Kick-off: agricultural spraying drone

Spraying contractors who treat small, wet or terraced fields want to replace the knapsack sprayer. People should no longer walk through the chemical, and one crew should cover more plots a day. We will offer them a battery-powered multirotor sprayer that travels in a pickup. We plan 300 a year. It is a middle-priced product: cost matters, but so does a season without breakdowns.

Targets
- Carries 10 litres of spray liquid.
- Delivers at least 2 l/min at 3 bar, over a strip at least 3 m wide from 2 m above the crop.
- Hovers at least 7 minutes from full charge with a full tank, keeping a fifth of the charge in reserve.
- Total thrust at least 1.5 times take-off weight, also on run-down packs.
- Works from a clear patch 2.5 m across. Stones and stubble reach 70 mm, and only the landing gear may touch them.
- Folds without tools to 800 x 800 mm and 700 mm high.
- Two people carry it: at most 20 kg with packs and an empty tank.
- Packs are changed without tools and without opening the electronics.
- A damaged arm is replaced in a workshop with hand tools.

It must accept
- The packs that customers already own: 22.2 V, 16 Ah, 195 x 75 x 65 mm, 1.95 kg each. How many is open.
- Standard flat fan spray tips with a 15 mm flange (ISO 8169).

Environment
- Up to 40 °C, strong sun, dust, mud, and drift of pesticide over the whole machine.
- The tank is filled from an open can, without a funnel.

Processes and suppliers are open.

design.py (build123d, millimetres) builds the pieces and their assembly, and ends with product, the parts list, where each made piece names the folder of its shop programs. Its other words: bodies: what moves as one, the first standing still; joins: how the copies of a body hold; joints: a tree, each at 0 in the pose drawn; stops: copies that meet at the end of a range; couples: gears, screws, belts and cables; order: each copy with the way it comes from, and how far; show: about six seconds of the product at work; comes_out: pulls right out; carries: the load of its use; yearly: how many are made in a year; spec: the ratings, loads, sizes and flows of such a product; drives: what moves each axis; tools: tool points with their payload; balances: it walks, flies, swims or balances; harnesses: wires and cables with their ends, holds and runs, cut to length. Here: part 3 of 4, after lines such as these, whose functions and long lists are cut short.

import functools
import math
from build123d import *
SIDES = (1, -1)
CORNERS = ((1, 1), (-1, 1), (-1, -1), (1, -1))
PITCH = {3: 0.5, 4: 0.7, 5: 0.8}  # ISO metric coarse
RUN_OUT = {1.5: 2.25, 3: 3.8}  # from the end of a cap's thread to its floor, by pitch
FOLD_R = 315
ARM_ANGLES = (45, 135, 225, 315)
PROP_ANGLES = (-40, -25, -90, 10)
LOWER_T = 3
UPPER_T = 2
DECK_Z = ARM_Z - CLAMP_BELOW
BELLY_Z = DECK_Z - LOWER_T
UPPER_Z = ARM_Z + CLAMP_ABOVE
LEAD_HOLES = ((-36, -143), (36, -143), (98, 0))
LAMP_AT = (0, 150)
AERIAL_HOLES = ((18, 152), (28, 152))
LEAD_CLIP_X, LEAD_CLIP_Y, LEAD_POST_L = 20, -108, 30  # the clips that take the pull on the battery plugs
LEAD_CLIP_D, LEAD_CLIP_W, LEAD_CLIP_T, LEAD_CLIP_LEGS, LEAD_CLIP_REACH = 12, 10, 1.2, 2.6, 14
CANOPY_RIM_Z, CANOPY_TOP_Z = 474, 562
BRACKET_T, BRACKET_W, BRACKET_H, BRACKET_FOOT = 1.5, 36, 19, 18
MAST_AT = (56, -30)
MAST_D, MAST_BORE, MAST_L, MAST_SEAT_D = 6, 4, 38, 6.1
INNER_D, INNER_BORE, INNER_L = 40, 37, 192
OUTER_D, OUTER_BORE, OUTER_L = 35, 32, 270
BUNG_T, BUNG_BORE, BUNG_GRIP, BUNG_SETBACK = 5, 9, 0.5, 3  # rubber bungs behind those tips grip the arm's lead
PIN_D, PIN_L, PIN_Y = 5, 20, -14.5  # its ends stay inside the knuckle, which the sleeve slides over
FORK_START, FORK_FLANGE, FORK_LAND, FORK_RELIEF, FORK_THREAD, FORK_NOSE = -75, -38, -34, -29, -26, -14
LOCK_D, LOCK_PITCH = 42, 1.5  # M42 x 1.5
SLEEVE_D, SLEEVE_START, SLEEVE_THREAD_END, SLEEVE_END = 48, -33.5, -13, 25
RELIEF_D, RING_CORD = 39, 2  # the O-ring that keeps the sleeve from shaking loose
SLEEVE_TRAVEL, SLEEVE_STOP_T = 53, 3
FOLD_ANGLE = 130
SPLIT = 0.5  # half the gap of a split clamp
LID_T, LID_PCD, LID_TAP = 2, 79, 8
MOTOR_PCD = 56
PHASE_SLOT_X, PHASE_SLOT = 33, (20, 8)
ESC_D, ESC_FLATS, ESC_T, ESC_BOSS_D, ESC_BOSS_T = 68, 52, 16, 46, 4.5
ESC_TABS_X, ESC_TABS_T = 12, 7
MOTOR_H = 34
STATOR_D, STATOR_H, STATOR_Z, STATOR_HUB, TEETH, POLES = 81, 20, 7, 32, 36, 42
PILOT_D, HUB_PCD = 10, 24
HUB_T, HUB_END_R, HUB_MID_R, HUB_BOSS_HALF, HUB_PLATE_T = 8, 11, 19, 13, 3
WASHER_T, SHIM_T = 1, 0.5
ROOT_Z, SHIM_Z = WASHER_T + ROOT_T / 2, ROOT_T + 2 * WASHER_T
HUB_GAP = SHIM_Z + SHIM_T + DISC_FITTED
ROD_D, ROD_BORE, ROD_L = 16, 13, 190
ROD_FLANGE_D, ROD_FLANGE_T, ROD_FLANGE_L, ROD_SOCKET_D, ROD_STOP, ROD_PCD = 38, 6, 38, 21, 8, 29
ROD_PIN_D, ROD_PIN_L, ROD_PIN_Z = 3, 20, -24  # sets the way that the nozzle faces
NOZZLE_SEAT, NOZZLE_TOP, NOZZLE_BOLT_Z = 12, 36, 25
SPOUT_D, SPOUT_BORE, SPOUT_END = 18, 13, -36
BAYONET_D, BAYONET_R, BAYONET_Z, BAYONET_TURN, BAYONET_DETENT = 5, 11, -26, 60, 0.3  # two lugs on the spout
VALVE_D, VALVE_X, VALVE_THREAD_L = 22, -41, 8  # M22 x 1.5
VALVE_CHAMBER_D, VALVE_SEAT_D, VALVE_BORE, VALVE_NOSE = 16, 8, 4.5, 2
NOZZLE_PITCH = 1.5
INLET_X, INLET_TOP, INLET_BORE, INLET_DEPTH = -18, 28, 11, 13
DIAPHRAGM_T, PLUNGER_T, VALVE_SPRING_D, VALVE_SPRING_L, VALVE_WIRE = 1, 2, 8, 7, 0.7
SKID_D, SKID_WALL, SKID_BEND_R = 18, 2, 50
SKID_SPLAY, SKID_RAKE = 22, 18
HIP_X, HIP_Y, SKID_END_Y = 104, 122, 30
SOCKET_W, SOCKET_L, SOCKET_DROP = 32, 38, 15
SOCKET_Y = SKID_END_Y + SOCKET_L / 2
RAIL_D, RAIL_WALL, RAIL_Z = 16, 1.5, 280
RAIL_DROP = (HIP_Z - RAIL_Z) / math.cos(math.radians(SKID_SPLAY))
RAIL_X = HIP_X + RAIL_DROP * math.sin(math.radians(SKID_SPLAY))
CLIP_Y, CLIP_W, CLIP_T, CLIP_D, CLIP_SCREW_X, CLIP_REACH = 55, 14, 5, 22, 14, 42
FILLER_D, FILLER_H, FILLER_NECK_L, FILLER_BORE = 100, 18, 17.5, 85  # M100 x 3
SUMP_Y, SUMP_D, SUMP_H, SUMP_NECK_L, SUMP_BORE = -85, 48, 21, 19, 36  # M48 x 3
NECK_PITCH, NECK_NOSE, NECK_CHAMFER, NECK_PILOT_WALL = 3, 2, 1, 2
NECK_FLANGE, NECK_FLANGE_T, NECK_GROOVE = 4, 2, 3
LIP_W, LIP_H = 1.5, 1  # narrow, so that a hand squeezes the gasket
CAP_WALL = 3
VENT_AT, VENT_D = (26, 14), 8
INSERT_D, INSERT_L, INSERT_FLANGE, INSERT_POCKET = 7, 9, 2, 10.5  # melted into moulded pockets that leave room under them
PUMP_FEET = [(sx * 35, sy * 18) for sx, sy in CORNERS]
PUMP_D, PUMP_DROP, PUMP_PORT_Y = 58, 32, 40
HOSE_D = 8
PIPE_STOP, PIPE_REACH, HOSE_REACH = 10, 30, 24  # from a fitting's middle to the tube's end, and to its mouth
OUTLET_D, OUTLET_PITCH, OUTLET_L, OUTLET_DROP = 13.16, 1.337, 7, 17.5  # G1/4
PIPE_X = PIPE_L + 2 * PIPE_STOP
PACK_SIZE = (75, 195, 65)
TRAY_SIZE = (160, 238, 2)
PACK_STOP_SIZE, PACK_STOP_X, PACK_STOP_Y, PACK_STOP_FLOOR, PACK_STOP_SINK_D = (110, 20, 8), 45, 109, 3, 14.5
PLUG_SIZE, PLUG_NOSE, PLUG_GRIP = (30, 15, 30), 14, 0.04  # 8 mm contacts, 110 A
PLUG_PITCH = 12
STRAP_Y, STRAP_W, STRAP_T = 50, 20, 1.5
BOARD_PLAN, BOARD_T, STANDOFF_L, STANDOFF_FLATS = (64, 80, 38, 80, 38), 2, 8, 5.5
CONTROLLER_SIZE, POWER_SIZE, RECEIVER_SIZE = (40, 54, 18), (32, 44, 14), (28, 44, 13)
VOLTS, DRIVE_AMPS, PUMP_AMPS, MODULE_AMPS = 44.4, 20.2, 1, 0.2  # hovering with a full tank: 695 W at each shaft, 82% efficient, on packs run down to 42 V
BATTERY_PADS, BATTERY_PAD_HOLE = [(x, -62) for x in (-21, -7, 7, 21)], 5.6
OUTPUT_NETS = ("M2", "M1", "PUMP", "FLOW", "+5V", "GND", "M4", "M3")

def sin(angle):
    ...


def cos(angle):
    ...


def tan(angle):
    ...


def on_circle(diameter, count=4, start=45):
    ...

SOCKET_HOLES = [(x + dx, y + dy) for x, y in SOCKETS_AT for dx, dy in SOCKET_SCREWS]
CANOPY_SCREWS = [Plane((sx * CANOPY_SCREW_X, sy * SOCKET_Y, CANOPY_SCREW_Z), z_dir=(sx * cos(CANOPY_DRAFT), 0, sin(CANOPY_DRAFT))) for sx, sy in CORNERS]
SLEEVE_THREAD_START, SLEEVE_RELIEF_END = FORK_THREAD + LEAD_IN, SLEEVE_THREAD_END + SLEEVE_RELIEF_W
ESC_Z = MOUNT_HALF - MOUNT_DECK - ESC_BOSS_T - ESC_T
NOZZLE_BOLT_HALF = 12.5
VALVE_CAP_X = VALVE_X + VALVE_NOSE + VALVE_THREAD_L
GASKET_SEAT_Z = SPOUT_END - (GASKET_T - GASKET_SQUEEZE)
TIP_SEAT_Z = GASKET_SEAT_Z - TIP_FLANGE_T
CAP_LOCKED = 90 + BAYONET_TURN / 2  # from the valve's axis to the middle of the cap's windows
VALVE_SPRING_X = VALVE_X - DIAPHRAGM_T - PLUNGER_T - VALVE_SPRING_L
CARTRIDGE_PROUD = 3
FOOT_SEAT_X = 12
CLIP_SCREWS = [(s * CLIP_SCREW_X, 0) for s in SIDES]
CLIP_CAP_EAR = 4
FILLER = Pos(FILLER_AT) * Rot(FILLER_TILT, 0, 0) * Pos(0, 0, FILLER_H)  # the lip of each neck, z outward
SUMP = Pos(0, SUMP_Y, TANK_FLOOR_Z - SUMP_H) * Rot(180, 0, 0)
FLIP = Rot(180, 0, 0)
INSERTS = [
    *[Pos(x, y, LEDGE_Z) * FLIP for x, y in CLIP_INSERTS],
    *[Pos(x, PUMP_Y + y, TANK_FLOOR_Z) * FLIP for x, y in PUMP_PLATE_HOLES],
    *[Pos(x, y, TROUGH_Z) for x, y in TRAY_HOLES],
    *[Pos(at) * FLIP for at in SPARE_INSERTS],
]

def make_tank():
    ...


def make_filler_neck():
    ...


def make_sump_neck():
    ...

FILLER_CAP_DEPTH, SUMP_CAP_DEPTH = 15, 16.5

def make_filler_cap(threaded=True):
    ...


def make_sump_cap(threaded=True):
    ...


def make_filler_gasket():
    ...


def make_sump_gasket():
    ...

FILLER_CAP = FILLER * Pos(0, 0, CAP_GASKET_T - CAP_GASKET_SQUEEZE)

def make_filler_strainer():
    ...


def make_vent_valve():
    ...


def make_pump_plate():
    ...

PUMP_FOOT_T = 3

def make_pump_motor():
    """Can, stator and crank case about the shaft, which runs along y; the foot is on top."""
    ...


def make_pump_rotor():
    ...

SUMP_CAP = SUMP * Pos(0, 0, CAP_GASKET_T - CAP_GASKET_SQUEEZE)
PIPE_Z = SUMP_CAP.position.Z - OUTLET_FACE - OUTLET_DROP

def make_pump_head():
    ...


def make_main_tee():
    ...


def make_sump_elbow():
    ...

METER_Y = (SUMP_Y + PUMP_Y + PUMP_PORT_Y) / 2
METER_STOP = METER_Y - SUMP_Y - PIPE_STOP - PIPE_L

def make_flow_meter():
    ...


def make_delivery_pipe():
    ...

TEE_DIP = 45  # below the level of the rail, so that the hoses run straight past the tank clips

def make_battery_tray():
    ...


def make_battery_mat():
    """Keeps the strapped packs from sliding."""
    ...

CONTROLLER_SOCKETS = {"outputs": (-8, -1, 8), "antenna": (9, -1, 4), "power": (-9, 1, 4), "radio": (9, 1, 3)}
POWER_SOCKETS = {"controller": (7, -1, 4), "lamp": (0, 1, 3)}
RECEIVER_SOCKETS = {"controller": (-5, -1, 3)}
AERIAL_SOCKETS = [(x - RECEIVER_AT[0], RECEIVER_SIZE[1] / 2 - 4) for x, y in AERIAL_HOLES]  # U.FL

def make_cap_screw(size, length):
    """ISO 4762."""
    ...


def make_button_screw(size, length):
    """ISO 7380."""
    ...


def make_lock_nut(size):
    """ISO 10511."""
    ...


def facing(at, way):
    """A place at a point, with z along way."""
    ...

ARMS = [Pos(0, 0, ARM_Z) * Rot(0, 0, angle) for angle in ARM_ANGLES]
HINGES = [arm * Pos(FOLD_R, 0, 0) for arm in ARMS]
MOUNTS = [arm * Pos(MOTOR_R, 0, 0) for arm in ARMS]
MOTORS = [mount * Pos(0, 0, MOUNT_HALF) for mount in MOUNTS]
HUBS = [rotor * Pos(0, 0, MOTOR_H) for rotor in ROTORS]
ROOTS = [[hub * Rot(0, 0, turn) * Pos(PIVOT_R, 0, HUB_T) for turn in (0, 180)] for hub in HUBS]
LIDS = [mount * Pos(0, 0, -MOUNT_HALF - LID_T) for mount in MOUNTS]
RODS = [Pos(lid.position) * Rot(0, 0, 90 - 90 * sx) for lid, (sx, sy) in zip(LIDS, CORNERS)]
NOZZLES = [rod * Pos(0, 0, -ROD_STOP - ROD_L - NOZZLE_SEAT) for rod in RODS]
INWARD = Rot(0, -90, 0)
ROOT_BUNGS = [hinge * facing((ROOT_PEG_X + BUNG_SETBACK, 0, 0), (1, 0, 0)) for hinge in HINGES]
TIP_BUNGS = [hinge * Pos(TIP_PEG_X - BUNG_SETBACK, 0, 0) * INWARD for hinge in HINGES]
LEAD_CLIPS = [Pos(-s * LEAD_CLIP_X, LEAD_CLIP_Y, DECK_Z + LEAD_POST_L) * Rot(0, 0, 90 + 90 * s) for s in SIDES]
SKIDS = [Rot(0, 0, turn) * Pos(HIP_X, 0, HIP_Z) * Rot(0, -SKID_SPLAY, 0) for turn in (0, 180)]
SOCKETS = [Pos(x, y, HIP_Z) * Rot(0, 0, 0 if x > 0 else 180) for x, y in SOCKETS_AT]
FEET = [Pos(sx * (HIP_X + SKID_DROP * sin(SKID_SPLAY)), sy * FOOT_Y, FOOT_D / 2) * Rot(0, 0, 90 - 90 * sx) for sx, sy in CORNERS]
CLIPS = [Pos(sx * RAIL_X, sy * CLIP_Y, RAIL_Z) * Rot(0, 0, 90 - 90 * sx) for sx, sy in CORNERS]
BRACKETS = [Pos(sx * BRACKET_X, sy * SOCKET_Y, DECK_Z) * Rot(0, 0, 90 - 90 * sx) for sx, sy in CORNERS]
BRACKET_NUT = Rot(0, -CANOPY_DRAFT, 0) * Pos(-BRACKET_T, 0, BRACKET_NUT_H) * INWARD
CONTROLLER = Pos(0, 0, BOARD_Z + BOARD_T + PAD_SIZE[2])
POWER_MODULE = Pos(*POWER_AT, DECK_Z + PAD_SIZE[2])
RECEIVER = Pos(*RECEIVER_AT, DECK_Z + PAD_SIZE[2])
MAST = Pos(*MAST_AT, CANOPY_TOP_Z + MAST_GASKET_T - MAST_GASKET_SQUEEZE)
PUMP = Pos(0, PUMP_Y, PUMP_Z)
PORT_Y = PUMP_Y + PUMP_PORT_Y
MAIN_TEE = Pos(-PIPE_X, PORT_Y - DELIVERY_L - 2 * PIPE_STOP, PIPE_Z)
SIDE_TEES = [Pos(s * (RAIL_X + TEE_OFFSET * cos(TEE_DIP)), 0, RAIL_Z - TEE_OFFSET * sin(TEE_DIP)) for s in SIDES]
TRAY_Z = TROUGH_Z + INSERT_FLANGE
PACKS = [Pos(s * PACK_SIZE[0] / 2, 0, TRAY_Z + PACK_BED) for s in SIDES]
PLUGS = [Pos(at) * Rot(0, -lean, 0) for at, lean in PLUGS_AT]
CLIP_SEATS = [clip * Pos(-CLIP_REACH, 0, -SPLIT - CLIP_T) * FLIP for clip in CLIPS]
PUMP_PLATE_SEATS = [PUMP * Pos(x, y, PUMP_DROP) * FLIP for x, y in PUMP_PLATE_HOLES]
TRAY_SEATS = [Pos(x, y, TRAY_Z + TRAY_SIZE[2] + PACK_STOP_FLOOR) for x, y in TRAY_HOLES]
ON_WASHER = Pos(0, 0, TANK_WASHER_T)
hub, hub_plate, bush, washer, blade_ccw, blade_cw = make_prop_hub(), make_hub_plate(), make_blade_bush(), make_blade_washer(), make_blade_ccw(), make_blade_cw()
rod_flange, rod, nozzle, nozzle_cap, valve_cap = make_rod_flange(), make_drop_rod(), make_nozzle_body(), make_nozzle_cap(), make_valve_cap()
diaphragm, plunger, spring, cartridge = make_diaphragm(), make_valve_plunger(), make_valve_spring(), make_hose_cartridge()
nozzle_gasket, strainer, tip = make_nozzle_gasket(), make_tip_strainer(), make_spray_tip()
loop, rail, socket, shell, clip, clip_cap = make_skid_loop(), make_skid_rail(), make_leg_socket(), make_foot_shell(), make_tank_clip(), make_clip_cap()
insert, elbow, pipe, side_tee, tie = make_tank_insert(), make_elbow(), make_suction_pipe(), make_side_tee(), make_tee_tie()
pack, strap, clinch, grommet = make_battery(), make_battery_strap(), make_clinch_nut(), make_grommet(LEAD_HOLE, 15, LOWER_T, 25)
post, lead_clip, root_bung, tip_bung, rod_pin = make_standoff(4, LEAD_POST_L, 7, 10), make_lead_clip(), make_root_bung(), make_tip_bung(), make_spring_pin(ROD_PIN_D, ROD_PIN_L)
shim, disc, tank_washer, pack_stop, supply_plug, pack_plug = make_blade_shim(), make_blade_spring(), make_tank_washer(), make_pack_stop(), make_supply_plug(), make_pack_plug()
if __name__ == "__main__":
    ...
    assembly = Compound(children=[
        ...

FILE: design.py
        *[at * Pos(x, y, HUB_T + HUB_GAP + HUB_PLATE_T) * make_cap_screw(3, 25) for at in HUBS for x, y in on_circle(HUB_PCD)],  # Hub screw
        *[at * bush for pair in ROOTS for at in pair],  # Blade bush
        *[at * Pos(0, 0, z) * washer for pair in ROOTS for z in (0, SHIM_Z - WASHER_T) for at in pair],  # Blade washer
        *[at * Pos(0, 0, SHIM_Z) * shim for pair in ROOTS for at in pair],  # Blade shim
        *[at * Pos(0, 0, SHIM_Z + SHIM_T) * disc for pair in ROOTS for at in pair],  # Blade spring
        *[at * Pos(0, 0, ROOT_Z) * blade_ccw for pair in ROOTS[0::2] for at in pair],  # Propeller blade CCW
        *[at * Pos(0, 0, ROOT_Z) * blade_cw for pair in ROOTS[1::2] for at in pair],  # Propeller blade CW
        *[at * Pos(0, 0, HUB_GAP + HUB_PLATE_T) * make_button_screw(5, 10) for pair in ROOTS for at in pair],  # Blade screw
        *[at * rod_flange for at in RODS],  # Rod flange
        *[at * facing((0, 0, ROD_PIN_Z), (0, 1, 0)) * rod_pin for at in RODS],  # Rod pin
        *[at * Pos(x, y, LID_T) * make_button_screw(3, 8) for at in LIDS for x, y in on_circle(ROD_PCD)],  # Flange screw
        *[at * Pos(0, 0, NOZZLE_SEAT) * rod for at in NOZZLES],  # Drop rod
        *[at * nozzle for at in NOZZLES],  # Nozzle body
        *[at * facing((0, NOZZLE_BOLT_HALF, NOZZLE_BOLT_Z), (0, 1, 0)) * make_button_screw(3, 30) for at in NOZZLES],  # Nozzle bolt
        *[at * facing((0, -NOZZLE_BOLT_HALF, NOZZLE_BOLT_Z), (0, -1, 0)) * make_lock_nut(3) for at in NOZZLES],  # Nozzle nut
        *[at * Pos(INLET_X, 0, INLET_TOP) * cartridge for at in NOZZLES],  # Hose cartridge
        *[at * Pos(VALVE_X, 0, 0) * INWARD * diaphragm for at in NOZZLES],  # Diaphragm
        *[at * Pos(VALVE_X - DIAPHRAGM_T, 0, 0) * INWARD * plunger for at in NOZZLES],  # Valve plunger
        *[at * Pos(VALVE_SPRING_X + VALVE_SPRING_L, 0, 0) * INWARD * spring for at in NOZZLES],  # Valve spring
        *[at * Pos(VALVE_CAP_X, 0, 0) * INWARD * valve_cap for at in NOZZLES],  # Valve cap
        *[at * Pos(0, 0, GASKET_SEAT_Z) * nozzle_gasket for at in NOZZLES],  # Nozzle gasket
        *[at * Pos(0, 0, SPOUT_END) * strainer for at in NOZZLES],  # Tip strainer
        *[at * Pos(0, 0, TIP_SEAT_Z) * tip for at in NOZZLES],  # Spray tip
        *[at * Rot(0, 0, CAP_LOCKED) * nozzle_cap for at in NOZZLES],  # Nozzle cap
        *[at * loop for at in SKIDS],  # Skid loop
        *[at * Pos(0, 0, -RAIL_DROP) * rail for at in SKIDS],  # Skid rail
        *[at * socket for at in SOCKETS],  # Leg socket
        *[Pos(x, y, DECK_Z + BRACKET_T * (abs(x) > HIP_X)) * make_cap_screw(3, 10) for x, y in SOCKET_HOLES],  # Socket screw
        *[at * facing((SOCKET_W / 2, 0, 0), (1, 0, 0)) * make_button_screw(5, 40) for at in SOCKETS],  # Leg bolt
        *[at * Pos(-SOCKET_W / 2, 0, 0) * INWARD * make_lock_nut(5) for at in SOCKETS],  # Leg nut
        *[at * Rot(0, 0, turn) * shell for at in FEET for turn in (0, 180)],  # Foot shell
        *[at * facing((FOOT_SEAT_X, 0, 0), (1, 0, 0)) * make_button_screw(4, 30) for at in FEET],  # Foot bolt
        *[at * Pos(-FOOT_SEAT_X, 0, 0) * INWARD * make_lock_nut(4) for at in FEET],  # Foot nut
        *[at * clip for at in CLIPS],  # Tank clip
        *[at * clip_cap for at in CLIPS],  # Clip cap
        *[at * Pos(x, y, SPLIT + CLIP_CAP_EAR) * make_cap_screw(3, 10) for at in CLIPS for x, y in CLIP_SCREWS],  # Clip screw
        *[at * ON_WASHER * make_cap_screw(4, 12) for at in CLIP_SEATS],  # Tank screw
        *[at * tank_washer for at in CLIP_SEATS + PUMP_PLATE_SEATS + TRAY_SEATS],  # Tank washer
        Pos(0, 0, 0) * make_tank(),  # Tank-1
        *[at * insert for at in INSERTS],  # Tank insert
        FILLER * make_filler_neck(),  # Filler neck-1
        SUMP * make_sump_neck(),  # Sump neck-1
        FILLER * Pos(0, 0, -LIP_H) * make_filler_strainer(),  # Filler strainer-1
        FILLER * make_filler_gasket(),  # Filler gasket-1
        FILLER_CAP * make_filler_cap(),  # Filler cap-1
        FILLER_CAP * Pos(*VENT_AT, CAP_WALL) * make_vent_valve(),  # Vent valve-1
        SUMP * make_sump_gasket(),  # Sump gasket-1
        SUMP_CAP * make_sump_cap(),  # Sump cap-1
        Pos(0, SUMP_Y, PIPE_Z) * make_sump_elbow(),  # Sump elbow-1
        PUMP * Pos(0, 0, PUMP_DROP) * make_pump_plate(),  # Pump plate-1
        *[at * ON_WASHER * make_button_screw(4, 12) for at in PUMP_PLATE_SEATS],  # Pump plate screw
        PUMP * make_pump_motor(),  # Pump motor-1
        PUMP * make_pump_rotor(),  # Pump rotor-1
        PUMP * make_pump_head(),  # Pump head-1
        *[PUMP * Pos(x, y, PUMP_DROP - PUMP_FOOT_T) * FLIP * make_cap_screw(4, 8) for x, y in PUMP_FEET],  # Pump screw
        *[Pos(x, y, PIPE_Z) * Rot(0, 0, turn) * elbow for x, y, turn in ((PIPE_X, SUMP_Y, 90), (PIPE_X, PORT_Y, 180), (-PIPE_X, PORT_Y, -90))],  # Elbow
        facing((PIPE_STOP, SUMP_Y, PIPE_Z), (1, 0, 0)) * pipe,  # Suction pipe-1
        *[facing((PIPE_X, METER_Y + s * METER_STOP, PIPE_Z), (0, s, 0)) * pipe for s in (-1, 1)],  # Suction pipe
        Pos(PIPE_X, METER_Y, PIPE_Z) * make_flow_meter(),  # Flow meter-1
        MAIN_TEE * facing((0, PIPE_STOP, 0), (0, 1, 0)) * make_delivery_pipe(),  # Delivery pipe-1
        MAIN_TEE * make_main_tee(),  # Main tee-1
        *[at * side_tee for at in SIDE_TEES],  # Side tee
        *[Rot(0, 0, turn) * Pos(RAIL_X, s * 15, RAIL_Z) * Rot(0, TEE_DIP, 0) * tie for turn in (0, 180) for s in SIDES],  # Tee tie
        Pos(0, 0, TRAY_Z) * make_battery_tray(),  # Battery tray-1
        *[Pos(0, s * PACK_STOP_Y, TRAY_Z + TRAY_SIZE[2]) * pack_stop for s in SIDES],  # Pack stop
        *[at * ON_WASHER * make_button_screw(4, 12) for at in TRAY_SEATS],  # Tray screw
        Pos(0, 0, TRAY_Z + TRAY_SIZE[2]) * make_battery_mat(),  # Battery mat-1
        *[at * pack for at in PACKS],  # Battery
        *[Pos(0, s * STRAP_Y, TRAY_Z) * strap for s in SIDES],  # Battery strap
        *[at * supply_plug for at in PLUGS],  # Supply plug
        *[at * FLIP * pack_plug for at in PLUGS],  # Pack plug
    ])


# ---- How it moves and goes together; k counts the arms from 0

ABOVE, BELOW = (0, 0, 1), (0, 0, -1)
FOUR = range(4)


def one(name, k):
    return f"{name}-{k + 1}"


def several(name, count, k=0):
    """The k-th set of count copies."""
    return [one(name, k * count + n) for n in range(count)]


def point(place, *at):
    return [round(v, 3) for v in (place * Pos(*at)).position]


def way(place, *along):
    return [round(v, 5) for v in (place * Pos(*along)).position - place.position]


def put(copies, comes_from=None, travel=40):
    step = {"put": [copies] if isinstance(copies, str) else copies}
    return step | {"from": comes_from, "travel": travel} if comes_from else step


def blades(k):
    return several("Propeller blade CW" if k % 2 else "Propeller blade CCW", 2, k // 2)


def motor_fixed(k):
    return [one(name, k) for name in ("Motor base", "Motor stator", "Motor windings")] + several("Bearing outer ring", 2, k)


def motor_turning(k):
    return [one("Motor bell", k), one("Motor magnets", k), *several("Bearing inner ring", 2, k)]


def arm_bodies(k):
    drive = ("Outer tube", "Hinge tongue", "Sleeve stop", "Tip bung", "Tip peg screw", "Motor mount", "Mount cap", "Speed controller", "Mount lid", "Rod flange", "Rod pin", "Drop rod")
    spray = ("Nozzle body", "Nozzle bolt", "Nozzle nut", "Hose cartridge", "Diaphragm", "Valve plunger", "Valve spring", "Valve cap", "Nozzle gasket", "Tip strainer", "Spray tip", "Nozzle cap")
    screws = several("Tongue screw", 2, k) + [copy for name in ("Mount screw", "Lid screw", "Motor screw", "Flange screw") for copy in several(name, 4, k)]
    hub_parts = (("Propeller hub", 1), ("Hub plate", 1), ("Hub screw", 4), ("Blade bush", 2), ("Blade washer", 4), ("Blade shim", 2), ("Blade spring", 2), ("Blade screw", 2))
    return {
        f"arm {k + 1}": [one(name, k) for name in drive + spray] + motor_fixed(k) + screws,
        f"sleeve {k + 1}": [one("Lock sleeve", k)],
        f"rotor {k + 1}": motor_turning(k) + [copy for name, count in hub_parts for copy in several(name, count, k)],
        **{f"blade {k + 1}{letter}": [copy] for letter, copy in zip("ab", blades(k))},
    }


UNLOCKED = 360 * SLEEVE_TRAVEL / LOCK_PITCH
BLADE_SWING = 90
BLADE_RANGES = ([-98, 100], [-100, 98])  # until the shank meets the hub: CCW, CW
SPIN = [(-1) ** k for k in FOUR]
# For the road each hub is turned across its arm, and both blades are laid back along the arm.
HUBS_ACROSS = {f"rotor {k + 1}": (ARM_ANGLES[k] + 90 - PROP_ANGLES[k]) * SPIN[k] % 360 for k in FOUR}
BLADES_BACK = {f"blade {k + 1}{letter}": s * BLADE_SWING for k in FOUR for letter, s in zip("ab", SIDES)}


def arm_joints(k):
    n, hinge = k + 1, HINGES[k]
    return [
        # The sleeve locks the arm straight; at any other angle the spring pin's friction holds it.
        {"name": f"fold {n}", "type": "hinge", "on": "frame", "moves": f"arm {n}", "at": point(hinge, 0, PIN_Y, 0), "axis": BELOW, "range": [0, FOLD_ANGLE],
         "after": {**HUBS_ACROSS, **BLADES_BACK, f"lock {n}.turn": UNLOCKED}, "holds_by": [one("Hinge pin", k), one("Hinge tongue", k)]},
        {"name": f"lock {n}", "type": "turn-slide", "on": f"arm {n}", "moves": f"sleeve {n}", "at": point(hinge, 0, 0, 0), "axis": way(hinge, 1, 0, 0),
         "range": [0, SLEEVE_TRAVEL]},
        {"name": f"rotor {n}", "type": "hinge", "on": f"arm {n}", "moves": f"rotor {n}", "at": point(HUBS[k], 0, 0, 0), "axis": BELOW if k % 2 else ABOVE},
        *[{"name": f"blade {n}{letter}", "type": "hinge", "on": f"rotor {n}", "moves": f"blade {n}{letter}", "at": point(root, 0, 0, ROOT_Z), "axis": ABOVE,
           "range": BLADE_RANGES[k % 2], "holds_by": [friction, copy]}
          for letter, root, copy, friction in zip("ab", ROOTS[k], blades(k), several("Blade washer", 4, k))],
    ]


def arm_joins(k):
    # The controller's glue is heat-conducting tape, and the cartridge bites with barbs that aren't drawn
    pairs = (
        ("Inner tube", "Hinge fork", "glue"), ("Outer tube", "Hinge tongue", "glue"), ("Hinge pin", "Hinge fork", "press"), ("Arm collar", "Inner tube", "press"),
        ("Sleeve stop", "Outer tube", "press"), ("Motor mount", "Outer tube", "clamp"), ("Mount cap", "Outer tube", "clamp"), ("Speed controller", "Motor mount", "glue"),
        ("Drop rod", "Rod flange", "glue"), ("Hose cartridge", "Nozzle body", "press"), ("Clinch nut", "Canopy bracket", "press"),
        ("Root bung", "Inner tube", "press"), ("Tip bung", "Outer tube", "press"), ("Rod pin", "Rod flange", "press"), ("Nozzle cap", "Nozzle body", "snap"),
        ("Nozzle gasket", "Nozzle cap", "press"),
    )
    twins = (("Arm clamp", "Inner tube", "clamp"), ("Blade bush", "Propeller hub", "press"))
    return [[one(a, k), one(b, k), how] for a, b, how in pairs] + [[copy, one(b, k), how] for a, b, how in twins for copy in several(a, 2, k)]


def skid_of(k):
    return 0 if CORNERS[k][0] > 0 else 1


def skid_steps(side):
    out = SIDES[side]
    steps = [put(one("Skid loop", side)), {"put": [one("Skid rail", side)], "path": [way(SKIDS[side], 0, 0, -80), way(SKIDS[side], 200, 0, 0)]}]
    for k in (k for k in FOUR if skid_of(k) == side):
        outer_shell, inner_shell = several("Foot shell", 2, k)
        steps += [
            put(outer_shell, (out, 0, 0)), put(inner_shell, (-out, 0, 0)), put(one("Foot bolt", k), (out, 0, 0)), put(one("Foot nut", k), (-out, 0, 0)),
            {"put": [one("Leg socket", k)], "path": [[0, -CORNERS[k][1] * SOCKET_Y, 0], [0, 0, 60]]},
            put(one("Leg bolt", k), (out, 0, 0)), put(one("Leg nut", k), (-out, 0, 0)),
        ]
    return [{"group": f"skid {side + 1}", "steps": steps}, put(f"@skid {side + 1}", BELOW, 60)]


def arm_steps(k):
    hinge = HINGES[k]
    outward, inward, left, right = way(hinge, 1, 0, 0), way(hinge, -1, 0, 0), way(hinge, 0, 1, 0), way(hinge, 0, -1, 0)
    drive = [put(one("Motor mount", k)), put(motor_fixed(k) + motor_turning(k), ABOVE), put(several("Motor screw", 4, k), BELOW, 60), put(one("Speed controller", k), BELOW, 60)]
    arm = [
        put(one("Hinge fork", k)), put(one("Sleeve ring", k), outward, 50), put(one("Inner tube", k), inward, 60),
        *[put(copy, side) for copy, side in zip(several("Fork screw", 2, k), (left, right))],
        put(one("Hinge tongue", k), outward), put(one("Hinge pin", k), ABOVE), put(one("Outer tube", k), outward, 60),
        *[put(copy, side) for copy, side in zip(several("Tongue screw", 2, k), (left, right))],
        put(one("Lock sleeve", k), outward, 330), put(one("Sleeve stop", k), outward, 240), put(one("Arm collar", k), inward, 90),
        put(one("Root bung", k), inward), put(one("Tip bung", k), outward),
        {"group": f"drive {k + 1}", "steps": drive}, put(f"@drive {k + 1}", outward, 70), put(one("Tip peg screw", k), BELOW),
        put(one("Mount cap", k), ABOVE, 70), put(several("Mount screw", 4, k), ABOVE, 70),
    ]
    return [{"group": f"arm {k + 1}", "steps": arm}, put(f"@arm {k + 1}", outward, 120), put(one("Root peg screw", k), BELOW), put(several("Pinch screw", 2, k), ABOVE)]


def nozzle_steps(k):
    inward, left, right = way(NOZZLES[k], -1, 0, 0), way(NOZZLES[k], 0, 1, 0), way(NOZZLES[k], 0, -1, 0)
    steps = [
        put(one("Nozzle body", k)), put(one("Hose cartridge", k), ABOVE),
        *[put(one(name, k), inward) for name in ("Diaphragm", "Valve plunger", "Valve spring", "Valve cap")],
        put(one("Tip strainer", k), BELOW),
        {"group": f"tip {k + 1}", "steps": [put(one("Nozzle cap", k)), *[put(one(name, k), ABOVE) for name in ("Spray tip", "Nozzle gasket")]]},
        put(f"@tip {k + 1}", BELOW) | {"turn": {"at": point(NOZZLES[k], 0, 0, 0), "axis": BELOW, "angle": BAYONET_TURN}},
        put(one("Drop rod", k), ABOVE), put(one("Nozzle bolt", k), left), put(one("Nozzle nut", k), right),
        put(one("Rod flange", k), ABOVE), put(one("Rod pin", k), left), put(one("Mount lid", k), ABOVE), put(several("Flange screw", 4, k), ABOVE),
    ]
    return [{"group": f"nozzle {k + 1}", "steps": steps}, put(f"@nozzle {k + 1}", BELOW), {"put": several("Lid screw", 4, k), "path": [[0, 0, -50], way(LIDS[k], 150, 0, 0)]}]


def propeller_steps(k):
    washers = several("Blade washer", 4, k)
    stack = (washers[:2], blades(k), washers[2:], several("Blade shim", 2, k), several("Blade spring", 2, k), one("Hub plate", k), several("Blade screw", 2, k))
    steps = [put(one("Propeller hub", k)), put(several("Blade bush", 2, k), BELOW), *[put(copies, ABOVE) for copies in stack]]
    return [{"group": f"propeller {k + 1}", "steps": steps}, put(f"@propeller {k + 1}", ABOVE), put(several("Hub screw", 4, k), ABOVE)]


PUMP_UNIT = ["Pump motor-1", "Pump rotor-1", "Pump head-1"]
SUCTION_LINE = ("Sump elbow-1", "Suction pipe-1", "Elbow-1", "Suction pipe-2", "Flow meter-1", "Suction pipe-3", "Elbow-2", "Pump head-1")
PIPEWORK = (*SUCTION_LINE, "Elbow-3", "Delivery pipe-1", "Main tee-1")
FILLER_WAY = way(FILLER, 0, 0, 1)
TANK_STEPS = [
    put("Tank-1"), put(several("Tank insert", 8) + several("Tank insert", 4, 3), BELOW, 160), put(several("Tank insert", 4, 2), ABOVE, 80),
    put("Filler neck-1", FILLER_WAY, 60), put("Sump neck-1", BELOW),
    *[put(copies, ABOVE, 80) for copies in ("Battery tray-1", several("Pack stop", 2), several("Tank washer", 4, 2), several("Tray screw", 4), "Battery mat-1")],
    *[put(copies, BELOW) for copies in ("Pump plate-1", several("Tank washer", 4, 1), several("Pump plate screw", 4), PUMP_UNIT)], put(several("Pump screw", 4), BELOW, 80),
    put("Sump gasket-1", BELOW), put("Sump cap-1", BELOW, 70), put("Sump elbow-1", BELOW, 60),
    {"group": "suction line", "steps": [
        put("Flow meter-1"), put("Suction pipe-2", (0, -1, 0)), put("Suction pipe-3", (0, 1, 0)), put("Elbow-1", (0, -1, 0)), put("Elbow-2", (0, 1, 0)), put("Suction pipe-1", (-1, 0, 0))]},
    put("@suction line", (1, 0, 0), 160), put("Elbow-3", (-1, 0, 0), 120), put("Delivery pipe-1", (0, -1, 0)), put("Main tee-1", (0, -1, 0)),
    put("Filler strainer-1", FILLER_WAY, 60),
    {"group": "filler cap", "steps": [put("Filler cap-1"), put("Vent valve-1", FILLER_WAY), put("Filler gasket-1", way(FILLER, 0, 0, -1))]},
    put("@filler cap", FILLER_WAY, 60),
]
CANOPY_STEPS = [
    put("Canopy-1"), put("Mast gasket-1", ABOVE), put("Mast flange-1", ABOVE), put(several("Canopy washer", 7)[4:], BELOW, 100),
    put(several("Mast screw", 3), BELOW, 100), put("Mast-1", ABOVE), put("Mast flange-2", ABOVE), put("Antenna-1", ABOVE),
]
AVIONICS = ["Flight controller-1", "Power module-1", "Receiver-1"]

ORDER = [
    put("Lower plate-1"), put(several("Lead grommet", 3), ABOVE), put(several("Arm clamp", 8) + several("Lead post", 2), ABOVE), put(several("Lower plate screw", 18), BELOW),
    put(several("Standoff", 4), ABOVE, 60), put(several("Standoff screw", 4), BELOW), put("Power board-1", ABOVE, 60), put(several("Board screw", 4), ABOVE, 60),
    put(several("Lead clip", 2), ABOVE), put(several("Lead clip screw", 2), ABOVE), put(several("Supply plug", 2), BELOW),
    put("Status lamp-1", BELOW), *skid_steps(0), *skid_steps(1),
    *[step for k in FOUR for step in (
        {"group": f"bracket {k + 1}", "steps": [put(one("Canopy bracket", k)), put(one("Clinch nut", k), way(BRACKETS[k] * BRACKET_NUT, 0, 0, 1))]},
        put(f"@bracket {k + 1}", ABOVE, 60))],
    put(several("Socket screw", 16), ABOVE, 70),
    {"group": "tank", "steps": TANK_STEPS}, put("@tank", BELOW, 380),
    *[put(several(name, 4), BELOW, 300) for name in ("Tank clip", "Tank washer", "Tank screw")], put(several("Clip cap", 4), ABOVE), put(several("Clip screw", 8), ABOVE),
    put("Side tee-1", (1, 0, 0)), put("Side tee-2", (-1, 0, 0)), {"put": several("Tee tie", 4), "in_place": "tied"},
    put(several("Foam pad", 3), ABOVE, 60), put(AVIONICS, ABOVE, 60),
    *[step for k in FOUR for step in arm_steps(k)],
    put("Upper plate-1", ABOVE), put(several("Upper plate screw", 16), ABOVE),
    *[step for k in FOUR for step in nozzle_steps(k)],
    {"group": "canopy", "steps": CANOPY_STEPS}, put("@canopy", ABOVE, 110),
    *[put(one(name, k), list(CANOPY_SCREWS[k].z_dir)) for k in FOUR for name in ("Canopy washer", "Canopy screw")],
    *[step for k in FOUR for step in propeller_steps(k)],
    *[{"put": [copy], "path": [[0, 0, 10], [0, 700, 0]]} for copy in several("Battery", 2)],
    {"put": several("Battery strap", 2), "in_place": "tied"},  # they are fed through the tank's channels while the trough is empty, and closed last
    *[put(one("Pack plug", side), way(at, 0, 0, -1), 20) for side, at in enumerate(PLUGS)],
]

# ---- Wiring and hoses
# VBAT, 44.4 V: two 6-cell packs in series, up to 82 A hovering and 200 A for seconds, by 110 A anti-spark plugs and 6 AWG to the power board.
#   A main fuse or a cut-off in the packs would drop the aircraft: the power module senses their voltage, and the flight controller lands at 42 V.
# VARM1 to VARM4, 20 A, and 50 A for seconds: 40 A time-lag fuses F3 to F6.
#   Each rotor: XT60 J1 to J4, 12 AWG silicone through the arm to its 80 A controller, three 14 AWG phases; the controller reads the
#   rotor's angle from the back voltage, and takes its throttle from the flight controller by J16 and the latched J5 to J8.
#   The throttle's return, RET1 to RET4, has a fusible resistor, so that it never carries the drive's current.
# VPUMP, 44.4 V, 1 A: fuse F1 and XT30 J13 to the pump's own controller; its throttle and the flow meter are on J15.
# VAUX, 44.4 V, 0.2 A: fuse F2 and XT30 J14 to the power module.
# +5V, 3 A from the power module: lamp and flight controller, and through this the receiver, antenna and flow meter.
# An aircraft has no stop button: the radio disarms the drives, and the two plugs under the nose cut them off.

BOARD = "Power board-1"
WORLD = Location()


def on_board(number):
    return {"board": BOARD, "ref": f"J{number}"}


def wire_end(copy, by, place, at, out, row=(1, 0, 0), **more):
    return {"on": copy, "by": by, "at": point(place, *at), "out": way(place, *out), "row": way(place, *row), **more}


def tied(copy, place, at, along):
    return {"tie": copy, "at": point(place, *at), "along": way(place, *along)}


def gripped(copy, place, at, along):
    return {"by": copy, "at": point(place, *at), "along": way(place, *along)}


def gh_end(copy, place, size, socket):
    x, side, pins = socket
    return wire_end(copy, f"JST GH {pins}", place, (x, side * size[1] / 2, size[2] / 2), (0, side, 0))


def controller_end(name):
    return gh_end("Flight controller-1", CONTROLLER, CONTROLLER_SIZE, CONTROLLER_SOCKETS[name]) | {"keyed": "label and length"}


def lead(name, after, first, second, route, wires):
    """Wires from pin to like pin: (net, size and colour, amps) each."""
    return {"name": name, "after": after, "ends": {"a": first, "b": second}, "runs": [route if isinstance(route, dict) else ["a", *route, "b"]],
            "wires": [[net, f"a.{pin}", f"b.{pin}", size, amps] for pin, (net, size, amps) in enumerate(wires, 1)]}


def fine_wires(*nets, amps=0.2):
    colours = iter(("white", "yellow", "green", "blue", "orange", "violet"))
    return [(net, "AWG28 silicone " + ({"+5V": "red", "GND": "black"}.get(net) or next(colours)), amps if net in ("+5V", "GND") else 0.01) for net in nets]


def arm_harness(k):
    n, arm, (sx, sy) = k + 1, ARMS[k], CORNERS[k]
    label = {"keyed": "numbered sleeve and length", "fitted_in_place": True}
    return {
        "name": f"Arm lead {n}", "after": f"@arm {n}",
        "ends": {"esc": wire_end(one("Speed controller", k), "lead", MOUNTS[k], (-ESC_FLATS / 2, 0, 0), (-1, 0, 0), (0, 1, 0), pitch=4.8),
                 "power": on_board(n) | label, "signal": on_board(n + 4) | label},
        "holds": {"tip": gripped(one("Tip bung", k), TIP_BUNGS[k], (0, 0, BUNG_T / 2), ABOVE), "root": gripped(one("Root bung", k), ROOT_BUNGS[k], (0, 0, BUNG_T / 2), BELOW)},
        "runs": [{"via": ["esc", 37, "tip", 530, point(arm, FOLD_R, 0, 0), "root"], "cover": "braid"},
                 ["root", 82, [sx * 48, sy * 34, 533], "power"], ["root", 70, [sx * 40, sy * 48, 514], "signal"]],
        "wires": [[f"M{n}", "esc.1", "signal.1", "AWG26 silicone white", 0.01], [f"VARM{n}", "esc.2", "power.2", "AWG12 silicone red", DRIVE_AMPS],
                  ["GND", "esc.3", "power.1", "AWG12 silicone black", DRIVE_AMPS], [f"RET{n}", "esc.4", "signal.2", "AWG26 silicone black", 0.01]],
    }


def phase_harness(k):
    motor = wire_end(one("Motor base", k), "lead", MOTORS[k], (PHASE_SLOT_X, 0, 0), BELOW, (0, 1, 0), pitch=5)
    controller = wire_end(one("Speed controller", k), "solder", MOUNTS[k], (ESC_TABS_X, 0, ESC_Z - ESC_TABS_T / 2), (1, 0, 0), (0, 1, 0), pitch=5)
    phases = [(f"{phase}{k + 1}", f"AWG14 silicone {colour}", 24) for phase, colour in zip("UVW", ("yellow", "blue", "orange"))]
    return lead(f"Phases {k + 1}", one("Speed controller", k), motor, controller, [47, point(MOUNTS[k], 31, 0, -4)], phases)


PACK_AMPS = 4 * DRIVE_AMPS + PUMP_AMPS + MODULE_AMPS


def battery_harnesses(side):
    n, (x, y) = side + 1, LEAD_HOLES[side]
    wires = [(net, f"AWG6 silicone {colour}", PACK_AMPS) for net, colour in zip(("VBAT", "MID", "GND")[side:], ("red", "black"))]
    upper = wire_end(one("Supply plug", side), "solder", PLUGS[side], (0, 0, PLUG_SIZE[2]), ABOVE, pitch=PLUG_PITCH)
    lower = wire_end(one("Pack plug", side), "solder", PLUGS[side], (0, 0, -PLUG_SIZE[2]), BELOW, pitch=PLUG_PITCH)  # either pack fits either plug
    pack = wire_end(one("Battery", 1 - side), "lead", PACKS[1 - side], (-15, -PACK_SIZE[1] / 2, PACK_SIZE[2] - 15), (0, -1, 0), pitch=8)
    pads = BATTERY_PADS[2 * side:2 * side + 2]
    return [
        {"name": f"Supply lead {n}", "after": one("Supply plug", side),
         "ends": {"plug": upper, "plus": on_board(9 + 2 * side), "minus": on_board(10 + 2 * side)},
         "holds": {"clip": gripped(one("Lead clip", side), LEAD_CLIPS[side], (0, 0, LEAD_CLIP_D / 2 + LEAD_CLIP_T), (0, 1, 0))},
         "runs": [["plug", (101, 90)[side], [x, y, DECK_Z], "clip"], *[["clip", 63 if abs(pad_x) > LEAD_CLIP_X else 66, [pad_x, pad_y - 14, 516], name] for (pad_x, pad_y), name in zip(pads, ("plus", "minus"))]],
         "wires": [[net, f"plug.{pin}", f"{pad}.1", size, amps] for pin, pad, (net, size, amps) in zip((1, 2), ("plus", "minus"), wires)]},
        lead(f"Pack lead {n}", one("Pack plug", side), pack, lower, [100], wires),
    ]


def avionics_harnesses():
    after, module = "Flight controller-1", ("Power module-1", POWER_MODULE, POWER_SIZE)
    supply = wire_end("Power module-1", "lead", POWER_MODULE, (-8, -POWER_SIZE[1] / 2, POWER_SIZE[2] - 3), (0, -1, 0), pitch=2.2)
    lamp = wire_end("Status lamp-1", "lead", WORLD, (*LAMP_AT, BELLY_Z), ABOVE, pitch=1.1)
    aerial = wire_end("Antenna-1", "lead", MAST, (0, 0, MAST_L), BELOW, pitch=1)
    # The loop lets the canopy be lifted 250 mm and held aside while its plug is pulled.
    loop = ["a", 75, [9, -55, 522], "deck", 310, [-25, -112, 535], [-55, -75, 540], [-30, -35, 542], [20, -25, 540], [50, -29, 541], [*MAST_AT, CANOPY_TOP_Z - 6], "b"]
    deck = {"by": "tape", "on": "Upper plate-1", "at": [9, -88, UPPER_Z + UPPER_T + 1.3], "along": [0, -1, 0]}
    return [
        lead("Outputs", after, controller_end("outputs"), on_board(16), [105, [-9, -41, 510], [-14, -28, 523], [-36, -2, 522]], fine_wires(*OUTPUT_NETS)),
        lead("Module supply", after, supply, on_board(14), [60, [-24, 80, 508], [-18, 70, 522]], [("GND", "AWG20 silicone black", MODULE_AMPS), ("VAUX", "AWG20 silicone red", MODULE_AMPS)]),
        lead("Controller supply", after, controller_end("power"), gh_end(*module, POWER_SOCKETS["controller"]), [72, [-2, 60, 504]], fine_wires("+5V", "VSENSE", "LAMP", "GND", amps=0.7)),
        lead("Radio", after, controller_end("radio"), gh_end("Receiver-1", RECEIVER, RECEIVER_SIZE, RECEIVER_SOCKETS["controller"]), [72, [9, 60, 505]], fine_wires("SBUS", "+5V", "GND")),
        lead("Lamp", after, gh_end(*module, POWER_SOCKETS["lamp"]), lamp, [38, [-10, 152, 491]], fine_wires("LAMP", "+5V", "GND")),
        lead("Antenna lead", "Upper plate screw-1", controller_end("antenna") | {"fitted_in_place": True}, aerial,
             {"via": loop, "cover": "twisted"}, fine_wires("+5V", "CANH", "CANL", "GND")) | {"holds": {"deck": deck}},
    ]


def radio_aerial(side):
    """The receiver's two aerials stand out under the tail at right angles to each other, clear of the carbon."""
    (x, y), out = AERIAL_HOLES[side], -SIDES[side]
    start = wire_end("Receiver-1", "U.FL", RECEIVER, (*AERIAL_SOCKETS[side], RECEIVER_SIZE[2]), ABOVE, exit=(0, 1, 0), keyed="either aerial fits either socket")
    tip = {"by": "open", "at": [x + 45 * out, y, BELLY_Z - 60], "out": [-out * sin(45), 0, cos(45)]}
    return {"name": f"Radio aerial {side + 1}", "after": "Receiver-1", "ends": {"a": start, "tip": tip},
            "holds": {"plate": {"by": "glue", "on": "Lower plate-1", "at": [x, y, BELLY_Z + LOWER_T / 2], "along": BELOW}},
            "runs": [["a", 29, "plate"], {"via": ["plate", 79, [x + 2 * out, y, BELLY_Z - 16], "tip"], "cover": "shrink", "dressed": True}],
            "cables": [{"kind": "coax", "d": 1.13, "from": "a", "to": "tip"}]}


def on_leg(side, end_sign, drop, outward, inward):
    """A tie on a leg of a skid: outward of the loop's plane, and inward within it."""
    at = (outward, end_sign * (HIP_Y + drop * tan(SKID_RAKE) - inward / cos(SKID_RAKE)), -drop)
    return tied(one("Skid loop", side), SKIDS[side], at, (0, -end_sign * sin(SKID_RAKE), cos(SKID_RAKE)))


def spray_harness():
    x, y = LEAD_HOLES[2]
    return {
        "name": "Pump lead", "after": "Tee tie-1",
        "ends": {"pump": wire_end("Pump motor-1", "lead", PUMP, (PUMP_D / 2, -30, 0), (1, 0, 0), (0, 1, 0), pitch=2.2),
                 "meter": wire_end("Flow meter-1", "lead", WORLD, (PIPE_X + 10, METER_Y, PIPE_Z + 18), ABOVE, pitch=1.3), "power": on_board(13), "signal": on_board(15)},
        "holds": {"low": {"at": [110, 36, 175], "along": [0.7, 0.1, 0.7]}, "rail": tied("Skid rail-1", WORLD, (RAIL_X, 115, RAIL_Z - RAIL_D / 2 - 2.8), (0, 1, 0)),
                  "knee": on_leg(0, 1, 140, -SKID_D / 2 - 2.8, 0), "hip": on_leg(0, 1, 55, -SKID_D / 2 - 2.8, 0),
                  "top": tied("Skid loop-1", SKIDS[0], (-SKID_D / 2 - 2.8, 86, 0), (0, -1, 0)), "high": {"at": [x - 8, y, 505], "along": [-0.6, 0, 0.8]}},
        "runs": [{"via": ["pump", 110, [70, 40, 135], "low"], "cover": "braid"}, {"via": ["meter", 65, "low"], "cover": "braid"},
                 {"via": ["low", 160, [165, 70, 240], "rail", 100, [160, 155, 285], "knee", 92, "hip", 85, "top", 140, [83, 48, 452], [90, 12, 456], [x, y, DECK_Z], "high"], "cover": "braid"},
                 ["high", 60, [66, 0, 526], "power"], ["high", 95, [60, 7, 534], [45, 3, 520], "signal"]],
        "wires": [["GND", "pump.1", "power.1", "AWG20 silicone black", PUMP_AMPS], ["VPUMP", "pump.2", "power.2", "AWG20 silicone red", PUMP_AMPS],
                  ["PUMP", "pump.3", "signal.1", "AWG26 silicone white", 0.01], ["FLOW", "meter.1", "signal.2", "AWG26 silicone yellow", 0.01],
                  ["+5V", "meter.2", "signal.3", "AWG26 silicone red", 0.02], ["GND", "meter.3", "signal.4", "AWG26 silicone black", 0.02]],
    }


def hose(name, after, first, second, route, holds=()):
    return {"name": name, "after": after, "ends": {"a": first, "b": second}, "holds": dict(holds), "runs": [["a", *route, "b"]],
            "cables": [{"kind": "clear PU hose 8x6", "d": HOSE_D, "from": "a", "to": "b"}]}


def feed_hose(side):
    s = SIDES[side]
    start, finish = wire_end("Main tee-1", "fitting", MAIN_TEE, (s * HOSE_REACH, 0, 0), (s, 0, 0), ABOVE), wire_end(one("Side tee", side), "fitting", SIDE_TEES[side], (0, 0, -HOSE_REACH), BELOW)
    return hose(f"Feed hose {side + 1}", "Tee tie-1", start, finish, ([312, [70, -18, 132], [150, -8, 184]], [186, [-156, -5, 158]])[side])


def nozzle_hose(k):
    side, arm, half = skid_of(k), ARMS[k], HOSE_D / 2 + 0.1
    toward = CORNERS[k][1]
    start = wire_end(one("Side tee", side), "fitting", SIDE_TEES[side], (0, toward * HOSE_REACH, 0), (0, toward, 0))
    finish = wire_end(one("Hose cartridge", k), "fitting", NOZZLES[k], (INLET_X, 0, INLET_TOP + CARTRIDGE_PROUD), ABOVE)
    holds = {
        "rail": tied(one("Skid rail", side), WORLD, (SIDES[side] * (RAIL_X + RAIL_D / 2 + half), toward * 110, RAIL_Z), (0, toward, 0)),
        "leg": on_leg(side, toward * SIDES[side], 95, 0, SKID_D / 2 + half),
        "inner": tied(one("Inner tube", k), arm, (228, 0, -INNER_D / 2 - half), (1, 0, 0)),
        "outer": tied(one("Outer tube", k), arm, (455, 0, -OUTER_D / 2 - half), (1, 0, 0)),
        "tip": tied(one("Outer tube", k), arm, (535, 0, -OUTER_D / 2 - half), (1, 0, 0)),
        "rod": tied(one("Drop rod", k), RODS[k], (-ROD_D / 2 - half, 0, -82), BELOW),
    }
    route = [87.5, point(SIDE_TEES[side], 0, toward * CLIP_Y, 0), "rail", 130, "leg", 140, "inner", 240, point(arm, FOLD_R + 20, 0, -34), "outer", 81, "tip", 150, "rod", 98]
    return hose(f"Nozzle hose {k + 1}", one("Lid screw", 4 * k), start, finish, route, holds)


HARNESSES = [
    *[make(k) for make in (phase_harness, arm_harness, nozzle_hose) for k in FOUR],
    *battery_harnesses(0), *battery_harnesses(1), *avionics_harnesses(), spray_harness(), feed_hose(0), feed_hose(1), radio_aerial(0), radio_aerial(1),
]


def made(folder, material, finish, **more):
    return {"folder": folder, "material": material, "finish": finish, **more}


def bought(name, material, finish, grams, **more):
    return {"bought": name, "material": material, "finish": finish, "grams": grams, **more}


def stainless(name):
    return {"bought": name, "material": "stainless steel 304", "finish": "stainless steel"}


def thread(male, d, pitch, start, end):
    return {"male": male, "d": d, "pitch": pitch, "from": list(start), "to": list(end)}


ALLOY, SHEET, BLACK = "aluminium 6061-T6", "aluminium 5052-H32", "black anodised"
CARBON = "phenolic laminate"
CARBON_LOOK, TANK_LOOK, ACETAL, FKM = "#26272b plastic", "#ebe6d3 plastic", "acetal (POM)", "rubber FKM"
MOTOR = "brushless outrunner motor 8120 with sealed bearings and coated windings, 100 KV, 44.4 V, 60 A peak"
PUMP_NAME = "diaphragm pump with brushless motor and controller, 44 V 40 W, 4 l/min, 5 bar"

product = {
    "name": "Ten litre crop spraying quadcopter",
    "yearly": 300,
    "pieces": {
        "Lower plate": made("lower_plate", CARBON, CARBON_LOOK),
        "Upper plate": made("upper_plate", CARBON, CARBON_LOOK),
        "Arm clamp": made("arm_clamp", ALLOY, BLACK),
        "Canopy": made("canopy", "ASA", "white plastic"),
        "Canopy bracket": made("canopy_bracket", SHEET, "aluminium"),
        "Arm collar": made("arm_collar", "rubber EPDM", "black rubber"),
        "Mast flange": made("mast_flange", ALLOY, BLACK),
        "Mast gasket": made("mast_gasket", "rubber EPDM", "black rubber"),
        "Mast": made("mast", CARBON, CARBON_LOOK),
        "Power board": made("power_board", "FR4", "black plastic"),
        "Foam pad": made("foam_pad", "foam", "grey foam"),
        "Inner tube": made("inner_tube", CARBON, CARBON_LOOK),
        "Outer tube": made("outer_tube", CARBON, CARBON_LOOK),
        "Root bung": made("root_bung", "rubber EPDM", "black rubber"),
        "Tip bung": made("tip_bung", "rubber EPDM", "black rubber"),
        "Hinge fork": made("hinge_fork", "aluminium 7075-T6", BLACK, threads=[thread(True, LOCK_D, LOCK_PITCH, (FORK_THREAD, 0, 0), (FORK_NOSE, 0, 0))]),
        "Hinge tongue": made("hinge_tongue", "aluminium 7075-T6", BLACK),
        "Lock sleeve": made("lock_sleeve", "aluminium 7075-T6", BLACK, threads=[thread(False, LOCK_D, LOCK_PITCH, (SLEEVE_THREAD_START, 0, 0), (SLEEVE_THREAD_END, 0, 0))]),
        "Sleeve stop": made("sleeve_stop", "rubber EPDM", "black rubber"),
        "Motor mount": made("motor_mount", ALLOY, BLACK),
        "Mount cap": made("mount_cap", "aluminium 6063-T6", BLACK),
        "Mount lid": made("mount_lid", SHEET, BLACK),
        "Propeller hub": made("prop_hub", ALLOY, BLACK),
        "Hub plate": made("hub_plate", ALLOY, BLACK),
        "Blade bush": made("blade_bush", "stainless steel 303", "stainless steel"),
        "Propeller blade CCW": made("blade_ccw", "PA6-GF30", "#74777e plastic"),
        "Propeller blade CW": made("blade_cw", "PA6-GF30", "#74777e plastic"),
        "Rod flange": made("rod_flange", ALLOY, BLACK),
        "Drop rod": made("drop_rod", CARBON, CARBON_LOOK),
        "Nozzle body": made("nozzle_body", ACETAL, "black plastic", threads=[thread(True, VALVE_D, NOZZLE_PITCH, (VALVE_X + VALVE_NOSE, 0, 0), (VALVE_CAP_X, 0, 0))]),
        "Nozzle cap": made("nozzle_cap", ACETAL, "#22b884 plastic"),
        "Valve cap": made("valve_cap", ACETAL, "black plastic", threads=[thread(False, VALVE_D, NOZZLE_PITCH, (0, 0, 0), (0, 0, VALVE_THREAD_L))]),
        "Valve plunger": made("valve_plunger", ACETAL, "white plastic"),
        "Valve spring": made("valve_spring", "stainless steel 304", "stainless steel"),
        "Diaphragm": made("diaphragm", FKM, "black rubber"),
        "Nozzle gasket": made("nozzle_gasket", FKM, "black rubber"),
        "Skid loop": made("skid_loop", ALLOY, "black paint"),
        "Skid rail": made("skid_rail", ALLOY, "black paint"),
        "Leg socket": made("leg_socket", ALLOY, BLACK),
        "Foot shell": made("foot_shell", "rubber EPDM", "black rubber"),
        "Tank clip": made("tank_clip", ALLOY, BLACK),
        "Clip cap": made("clip_cap", ALLOY, BLACK),
        "Tank": made("tank", "HDPE", TANK_LOOK),
        "Filler neck": made("filler_neck", "HDPE", TANK_LOOK, threads=[thread(True, FILLER_D, NECK_PITCH, (0, 0, -NECK_NOSE), (0, 0, NECK_FLANGE_T + NECK_GROOVE - FILLER_NECK_L))]),
        "Sump neck": made("sump_neck", "HDPE", TANK_LOOK, threads=[thread(True, SUMP_D, NECK_PITCH, (0, 0, -NECK_NOSE), (0, 0, NECK_FLANGE_T + NECK_GROOVE - SUMP_NECK_L))]),
        "Filler cap": made("filler_cap", "PP", "#1f97f0 plastic", threads=[thread(False, FILLER_D, NECK_PITCH, (0, 0, -FILLER_CAP_DEPTH), (0, 0, -RUN_OUT[NECK_PITCH]))]),
        "Sump cap": made("sump_cap", "PP", "white plastic", threads=[thread(False, SUMP_D, NECK_PITCH, (0, 0, -SUMP_CAP_DEPTH), (0, 0, -RUN_OUT[NECK_PITCH]))]),
        "Filler gasket": made("filler_gasket", FKM, "black rubber"),
        "Sump gasket": made("sump_gasket", FKM, "black rubber"),
        "Pump plate": made("pump_plate", ALLOY, "aluminium"),
        "Suction pipe": made("suction_pipe", "TPU", "clear"),
        "Delivery pipe": made("delivery_pipe", "TPU", "clear"),
        "Battery tray": made("battery_tray", CARBON, CARBON_LOOK),
        "Pack stop": made("pack_stop", ACETAL, "black plastic"),
        "Battery mat": made("battery_mat", "rubber EPDM", "black rubber"),
        "Motor base": bought(MOTOR, "aluminium 7075", BLACK, 90, threads=[thread(False, 4, PITCH[4], (x, y, 0), (x, y, STATOR_Z)) for x, y in on_circle(MOTOR_PCD)]),
        "Motor stator": bought(MOTOR, "laminated silicon steel", "steel", 230),
        "Motor windings": bought(MOTOR, "copper", "copper", 120),
        "Motor magnets": bought(MOTOR, "neodymium magnets", "nickel", 75),
        "Motor bell": bought(MOTOR, "aluminium and steel", BLACK, 125, threads=[thread(False, 3, PITCH[3], (x, y, MOTOR_H), (x, y, MOTOR_H - 5.5)) for x, y in on_circle(HUB_PCD)]),
        "Bearing outer ring": bought(MOTOR, "bearing steel", "steel", 7),
        "Bearing inner ring": bought(MOTOR, "bearing steel", "steel", 3),
        "Speed controller": bought("potted field-oriented speed controller, round, with position lamp, 12 cells 44.4 V, 80 A", "aluminium", "dark grey paint", 100),
        "Pump motor": bought(PUMP_NAME, "aluminium", "black paint", 190),
        "Pump rotor": bought(PUMP_NAME, "steel", "steel", 60),
        "Pump head": bought(PUMP_NAME, "PP", "black plastic", 55),
        "Flow meter": bought("turbine flow meter, 12 mm push-in ports, 5 V Hall output, 0.3 to 6 l/min", "pom", "white plastic", 40),
        "Sump elbow": bought("push-in swivel elbow G1/4 with sealing ring, 12 mm tube, 10 bar", "pbt", "black plastic", 26, threads=[thread(True, OUTLET_D, OUTLET_PITCH, (0, 0, OUTLET_DROP), (0, 0, OUTLET_DROP + OUTLET_L))]),
        "Elbow": bought("push-in union elbow, 12 mm tube, 10 bar", "pbt", "black plastic", 20),
        "Main tee": bought("push-in reducing tee, 12 mm to two 8 mm tubes, 10 bar", "pbt", "black plastic", 20),
        "Side tee": bought("push-in union tee, 8 mm tube, 10 bar", "pbt", "black plastic", 13),
        "Hose cartridge": bought("push-in cartridge, 8 mm tube, 10 bar", "pom", "blue plastic", 2),
        "Spray tip": bought("flat fan spray tip 110-015, 0.6 l/min at 3 bar", "pom", "#22b884 plastic", 2),
        "Tip strainer": bought("nozzle strainer, 50 mesh", "PP", "blue plastic", 2),
        "Filler strainer": bought("mesh basket strainer for an 85 mm opening", "stainless steel 304", "stainless steel", 25),
        "Vent valve": bought("barbed duckbill breather valve for an 8 mm hole", "silicone", "white rubber", 2),
        "Tank insert": bought("blind knurled heat-set insert M4, flanged", "brass", "brass", 3, threads=[thread(False, 4, PITCH[4], (0, 0, INSERT_FLANGE), (0, 0, 1 - INSERT_L))]),
        "Battery": bought("lithium polymer battery pack, 6 cells, 22.2 V, 16 Ah, 15 C, with 6 AWG leads", "pouch cells in shrink film", "#d6d4d2 plastic", 1950),
        "Supply plug": bought("anti-spark plug with 8 mm contacts, two poles, 110 A, with pins", "pa66", "#f0c23c plastic", 22),
        "Pack plug": bought("anti-spark plug with 8 mm contacts, two poles, 110 A, with sleeves", "pa66", "#f0c23c plastic", 22),
        "Battery strap": bought("hook-and-loop battery strap 20 x 500", "fabric", "#b9b6b2 fabric", 10),
        "Flight controller": bought("flight controller for spraying, 5 V 2 W, two inertial sensors and barometer", "aluminium", "dark grey paint", 55),
        "Power module": bought("power module, 12 to 60 V in, 5 V 3 A out, with voltage sensing", "aluminium", "black paint", 35),
        "Receiver": bought("radio receiver 2.4 GHz with two aerial sockets, S.BUS, 5 V 0.5 W", "ABS", "black plastic", 14),
        "Status lamp": bought("status lamp module, 5 V 0.5 W", "PC", "dark grey plastic", 6),
        "Antenna": bought("satellite antenna and compass module, CAN, 5 V 0.5 W", "ASA", "white plastic", 40),
        "Lead grommet": bought("rubber grommet for a 20 mm hole, 20 x 15, 3 mm panel", "rubber", "black rubber", 2.2, flexible=True),
        "Lead clip": bought("nylon P-clip 12 mm, 10 wide, M4, black", "pa6", "black plastic", 0.95, flexible=True),
        "Lead post": bought("hexagon standoff M4 x 30, female-female, 7 across flats, brass", "brass", "brass", 9.18,
                            threads=[thread(False, 4, PITCH[4], (0, 0, z), (0, 0, abs(z - 10))) for z in (0, LEAD_POST_L)]),
        "Tee tie": bought("weatherproof nylon cable tie, 3.6 wide", "pa66", "black plastic", 0.6),
        "Canopy washer": bought("EPDM sealing washer 3.2 x 8 x 1", "rubber EPDM", "black rubber", 0.1),
        "Blade washer": bought("ptfe washer M10, 10.5 x 20 x 1", "ptfe", "white plastic", 0.5),
        "Blade shim": bought("shim ring 10 x 16 x 0.5, stainless, DIN 988", "stainless steel 304", "stainless steel", 0.48),
        "Blade spring": bought("disc spring DIN 2093 C, 20 x 10.2 x 0.5, 254 N, stainless", "stainless steel 301", "stainless steel", 0.91, flexible=True),
        "Tank washer": bought("large plain washer 4.3 x 12 x 1, stainless, ISO 7093", "stainless steel 304", "stainless steel", 0.78),
        "Standoff": bought("hexagon standoff M3 x 8, female-female, 5.5 across flats, brass", "brass", "brass", 1.41,
                           threads=[thread(False, 3, PITCH[3], (0, 0, z), (0, 0, STANDOFF_L / 2)) for z in (0, STANDOFF_L)]),
        "Clinch nut": {"bought": "CLINCH M3"},
        "Sleeve ring": {"bought": f"ORING {RELIEF_D}x{RING_CORD}", "material": "rubber EPDM"},
        "Hinge pin": bought(f"coiled spring pin ISO 8750 {PIN_D} x {PIN_L}, stainless", "stainless steel 420", "stainless steel", 2.1),
        "Rod pin": bought(f"coiled spring pin ISO 8750 {ROD_PIN_D} x {ROD_PIN_L}, stainless", "stainless steel 420", "stainless steel", 0.7),
        # Screws that go into metal are set with medium threadlocker
        "Pinch screw": stainless("ISO4762 M4x16"),
        **{name: stainless("ISO7380 M3x8") for name in ("Mast screw", "Canopy screw", "Lid screw", "Flange screw")},
        **{name: stainless("ISO7380 M3x6") for name in ("Standoff screw", "Board screw", "Tip peg screw")},
        **{name: stainless("ISO4762 M3x4") for name in ("Fork screw", "Tongue screw")},
        **{name: stainless("ISO4762 M3x10") for name in ("Socket screw", "Clip screw")},
        **{name: stainless("ISO7380 M4x10") for name in ("Lower plate screw", "Lead clip screw")},
        **{name: stainless("ISO7380 M4x12") for name in ("Pump plate screw", "Tray screw", "Root peg screw")},
        "Upper plate screw": stainless("ISO7380 M4x8"),
        "Mount screw": stainless("ISO4762 M3x12"),
        "Motor screw": stainless("ISO4762 M4x10"),
        "Hub screw": stainless("ISO4762 M3x25"),
        "Blade screw": stainless("ISO7380 M5x10"),
        "Nozzle bolt": stainless("ISO7380 M3x30"),
        "Nozzle nut": stainless("ISO10511 M3"),
        "Leg bolt": stainless("ISO7380 M5x40"),
        "Leg nut": stainless("ISO7040 M5"),
        "Foot bolt": stainless("ISO7380 M4x30"),
        "Foot nut": stainless("ISO10511 M4"),
        "Tank screw": stainless("ISO4762 M4x12"),
        "Pump screw": stainless("ISO4762 M4x8"),
    },
    "bodies": {
        "frame": ["Lower plate-1"],
        **{name: copies for k in FOUR for name, copies in arm_bodies(k).items()},
        "pump rotor": ["Pump rotor-1"],
        "filler cap": ["Filler cap-1", "Vent valve-1", "Filler gasket-1"],
    },
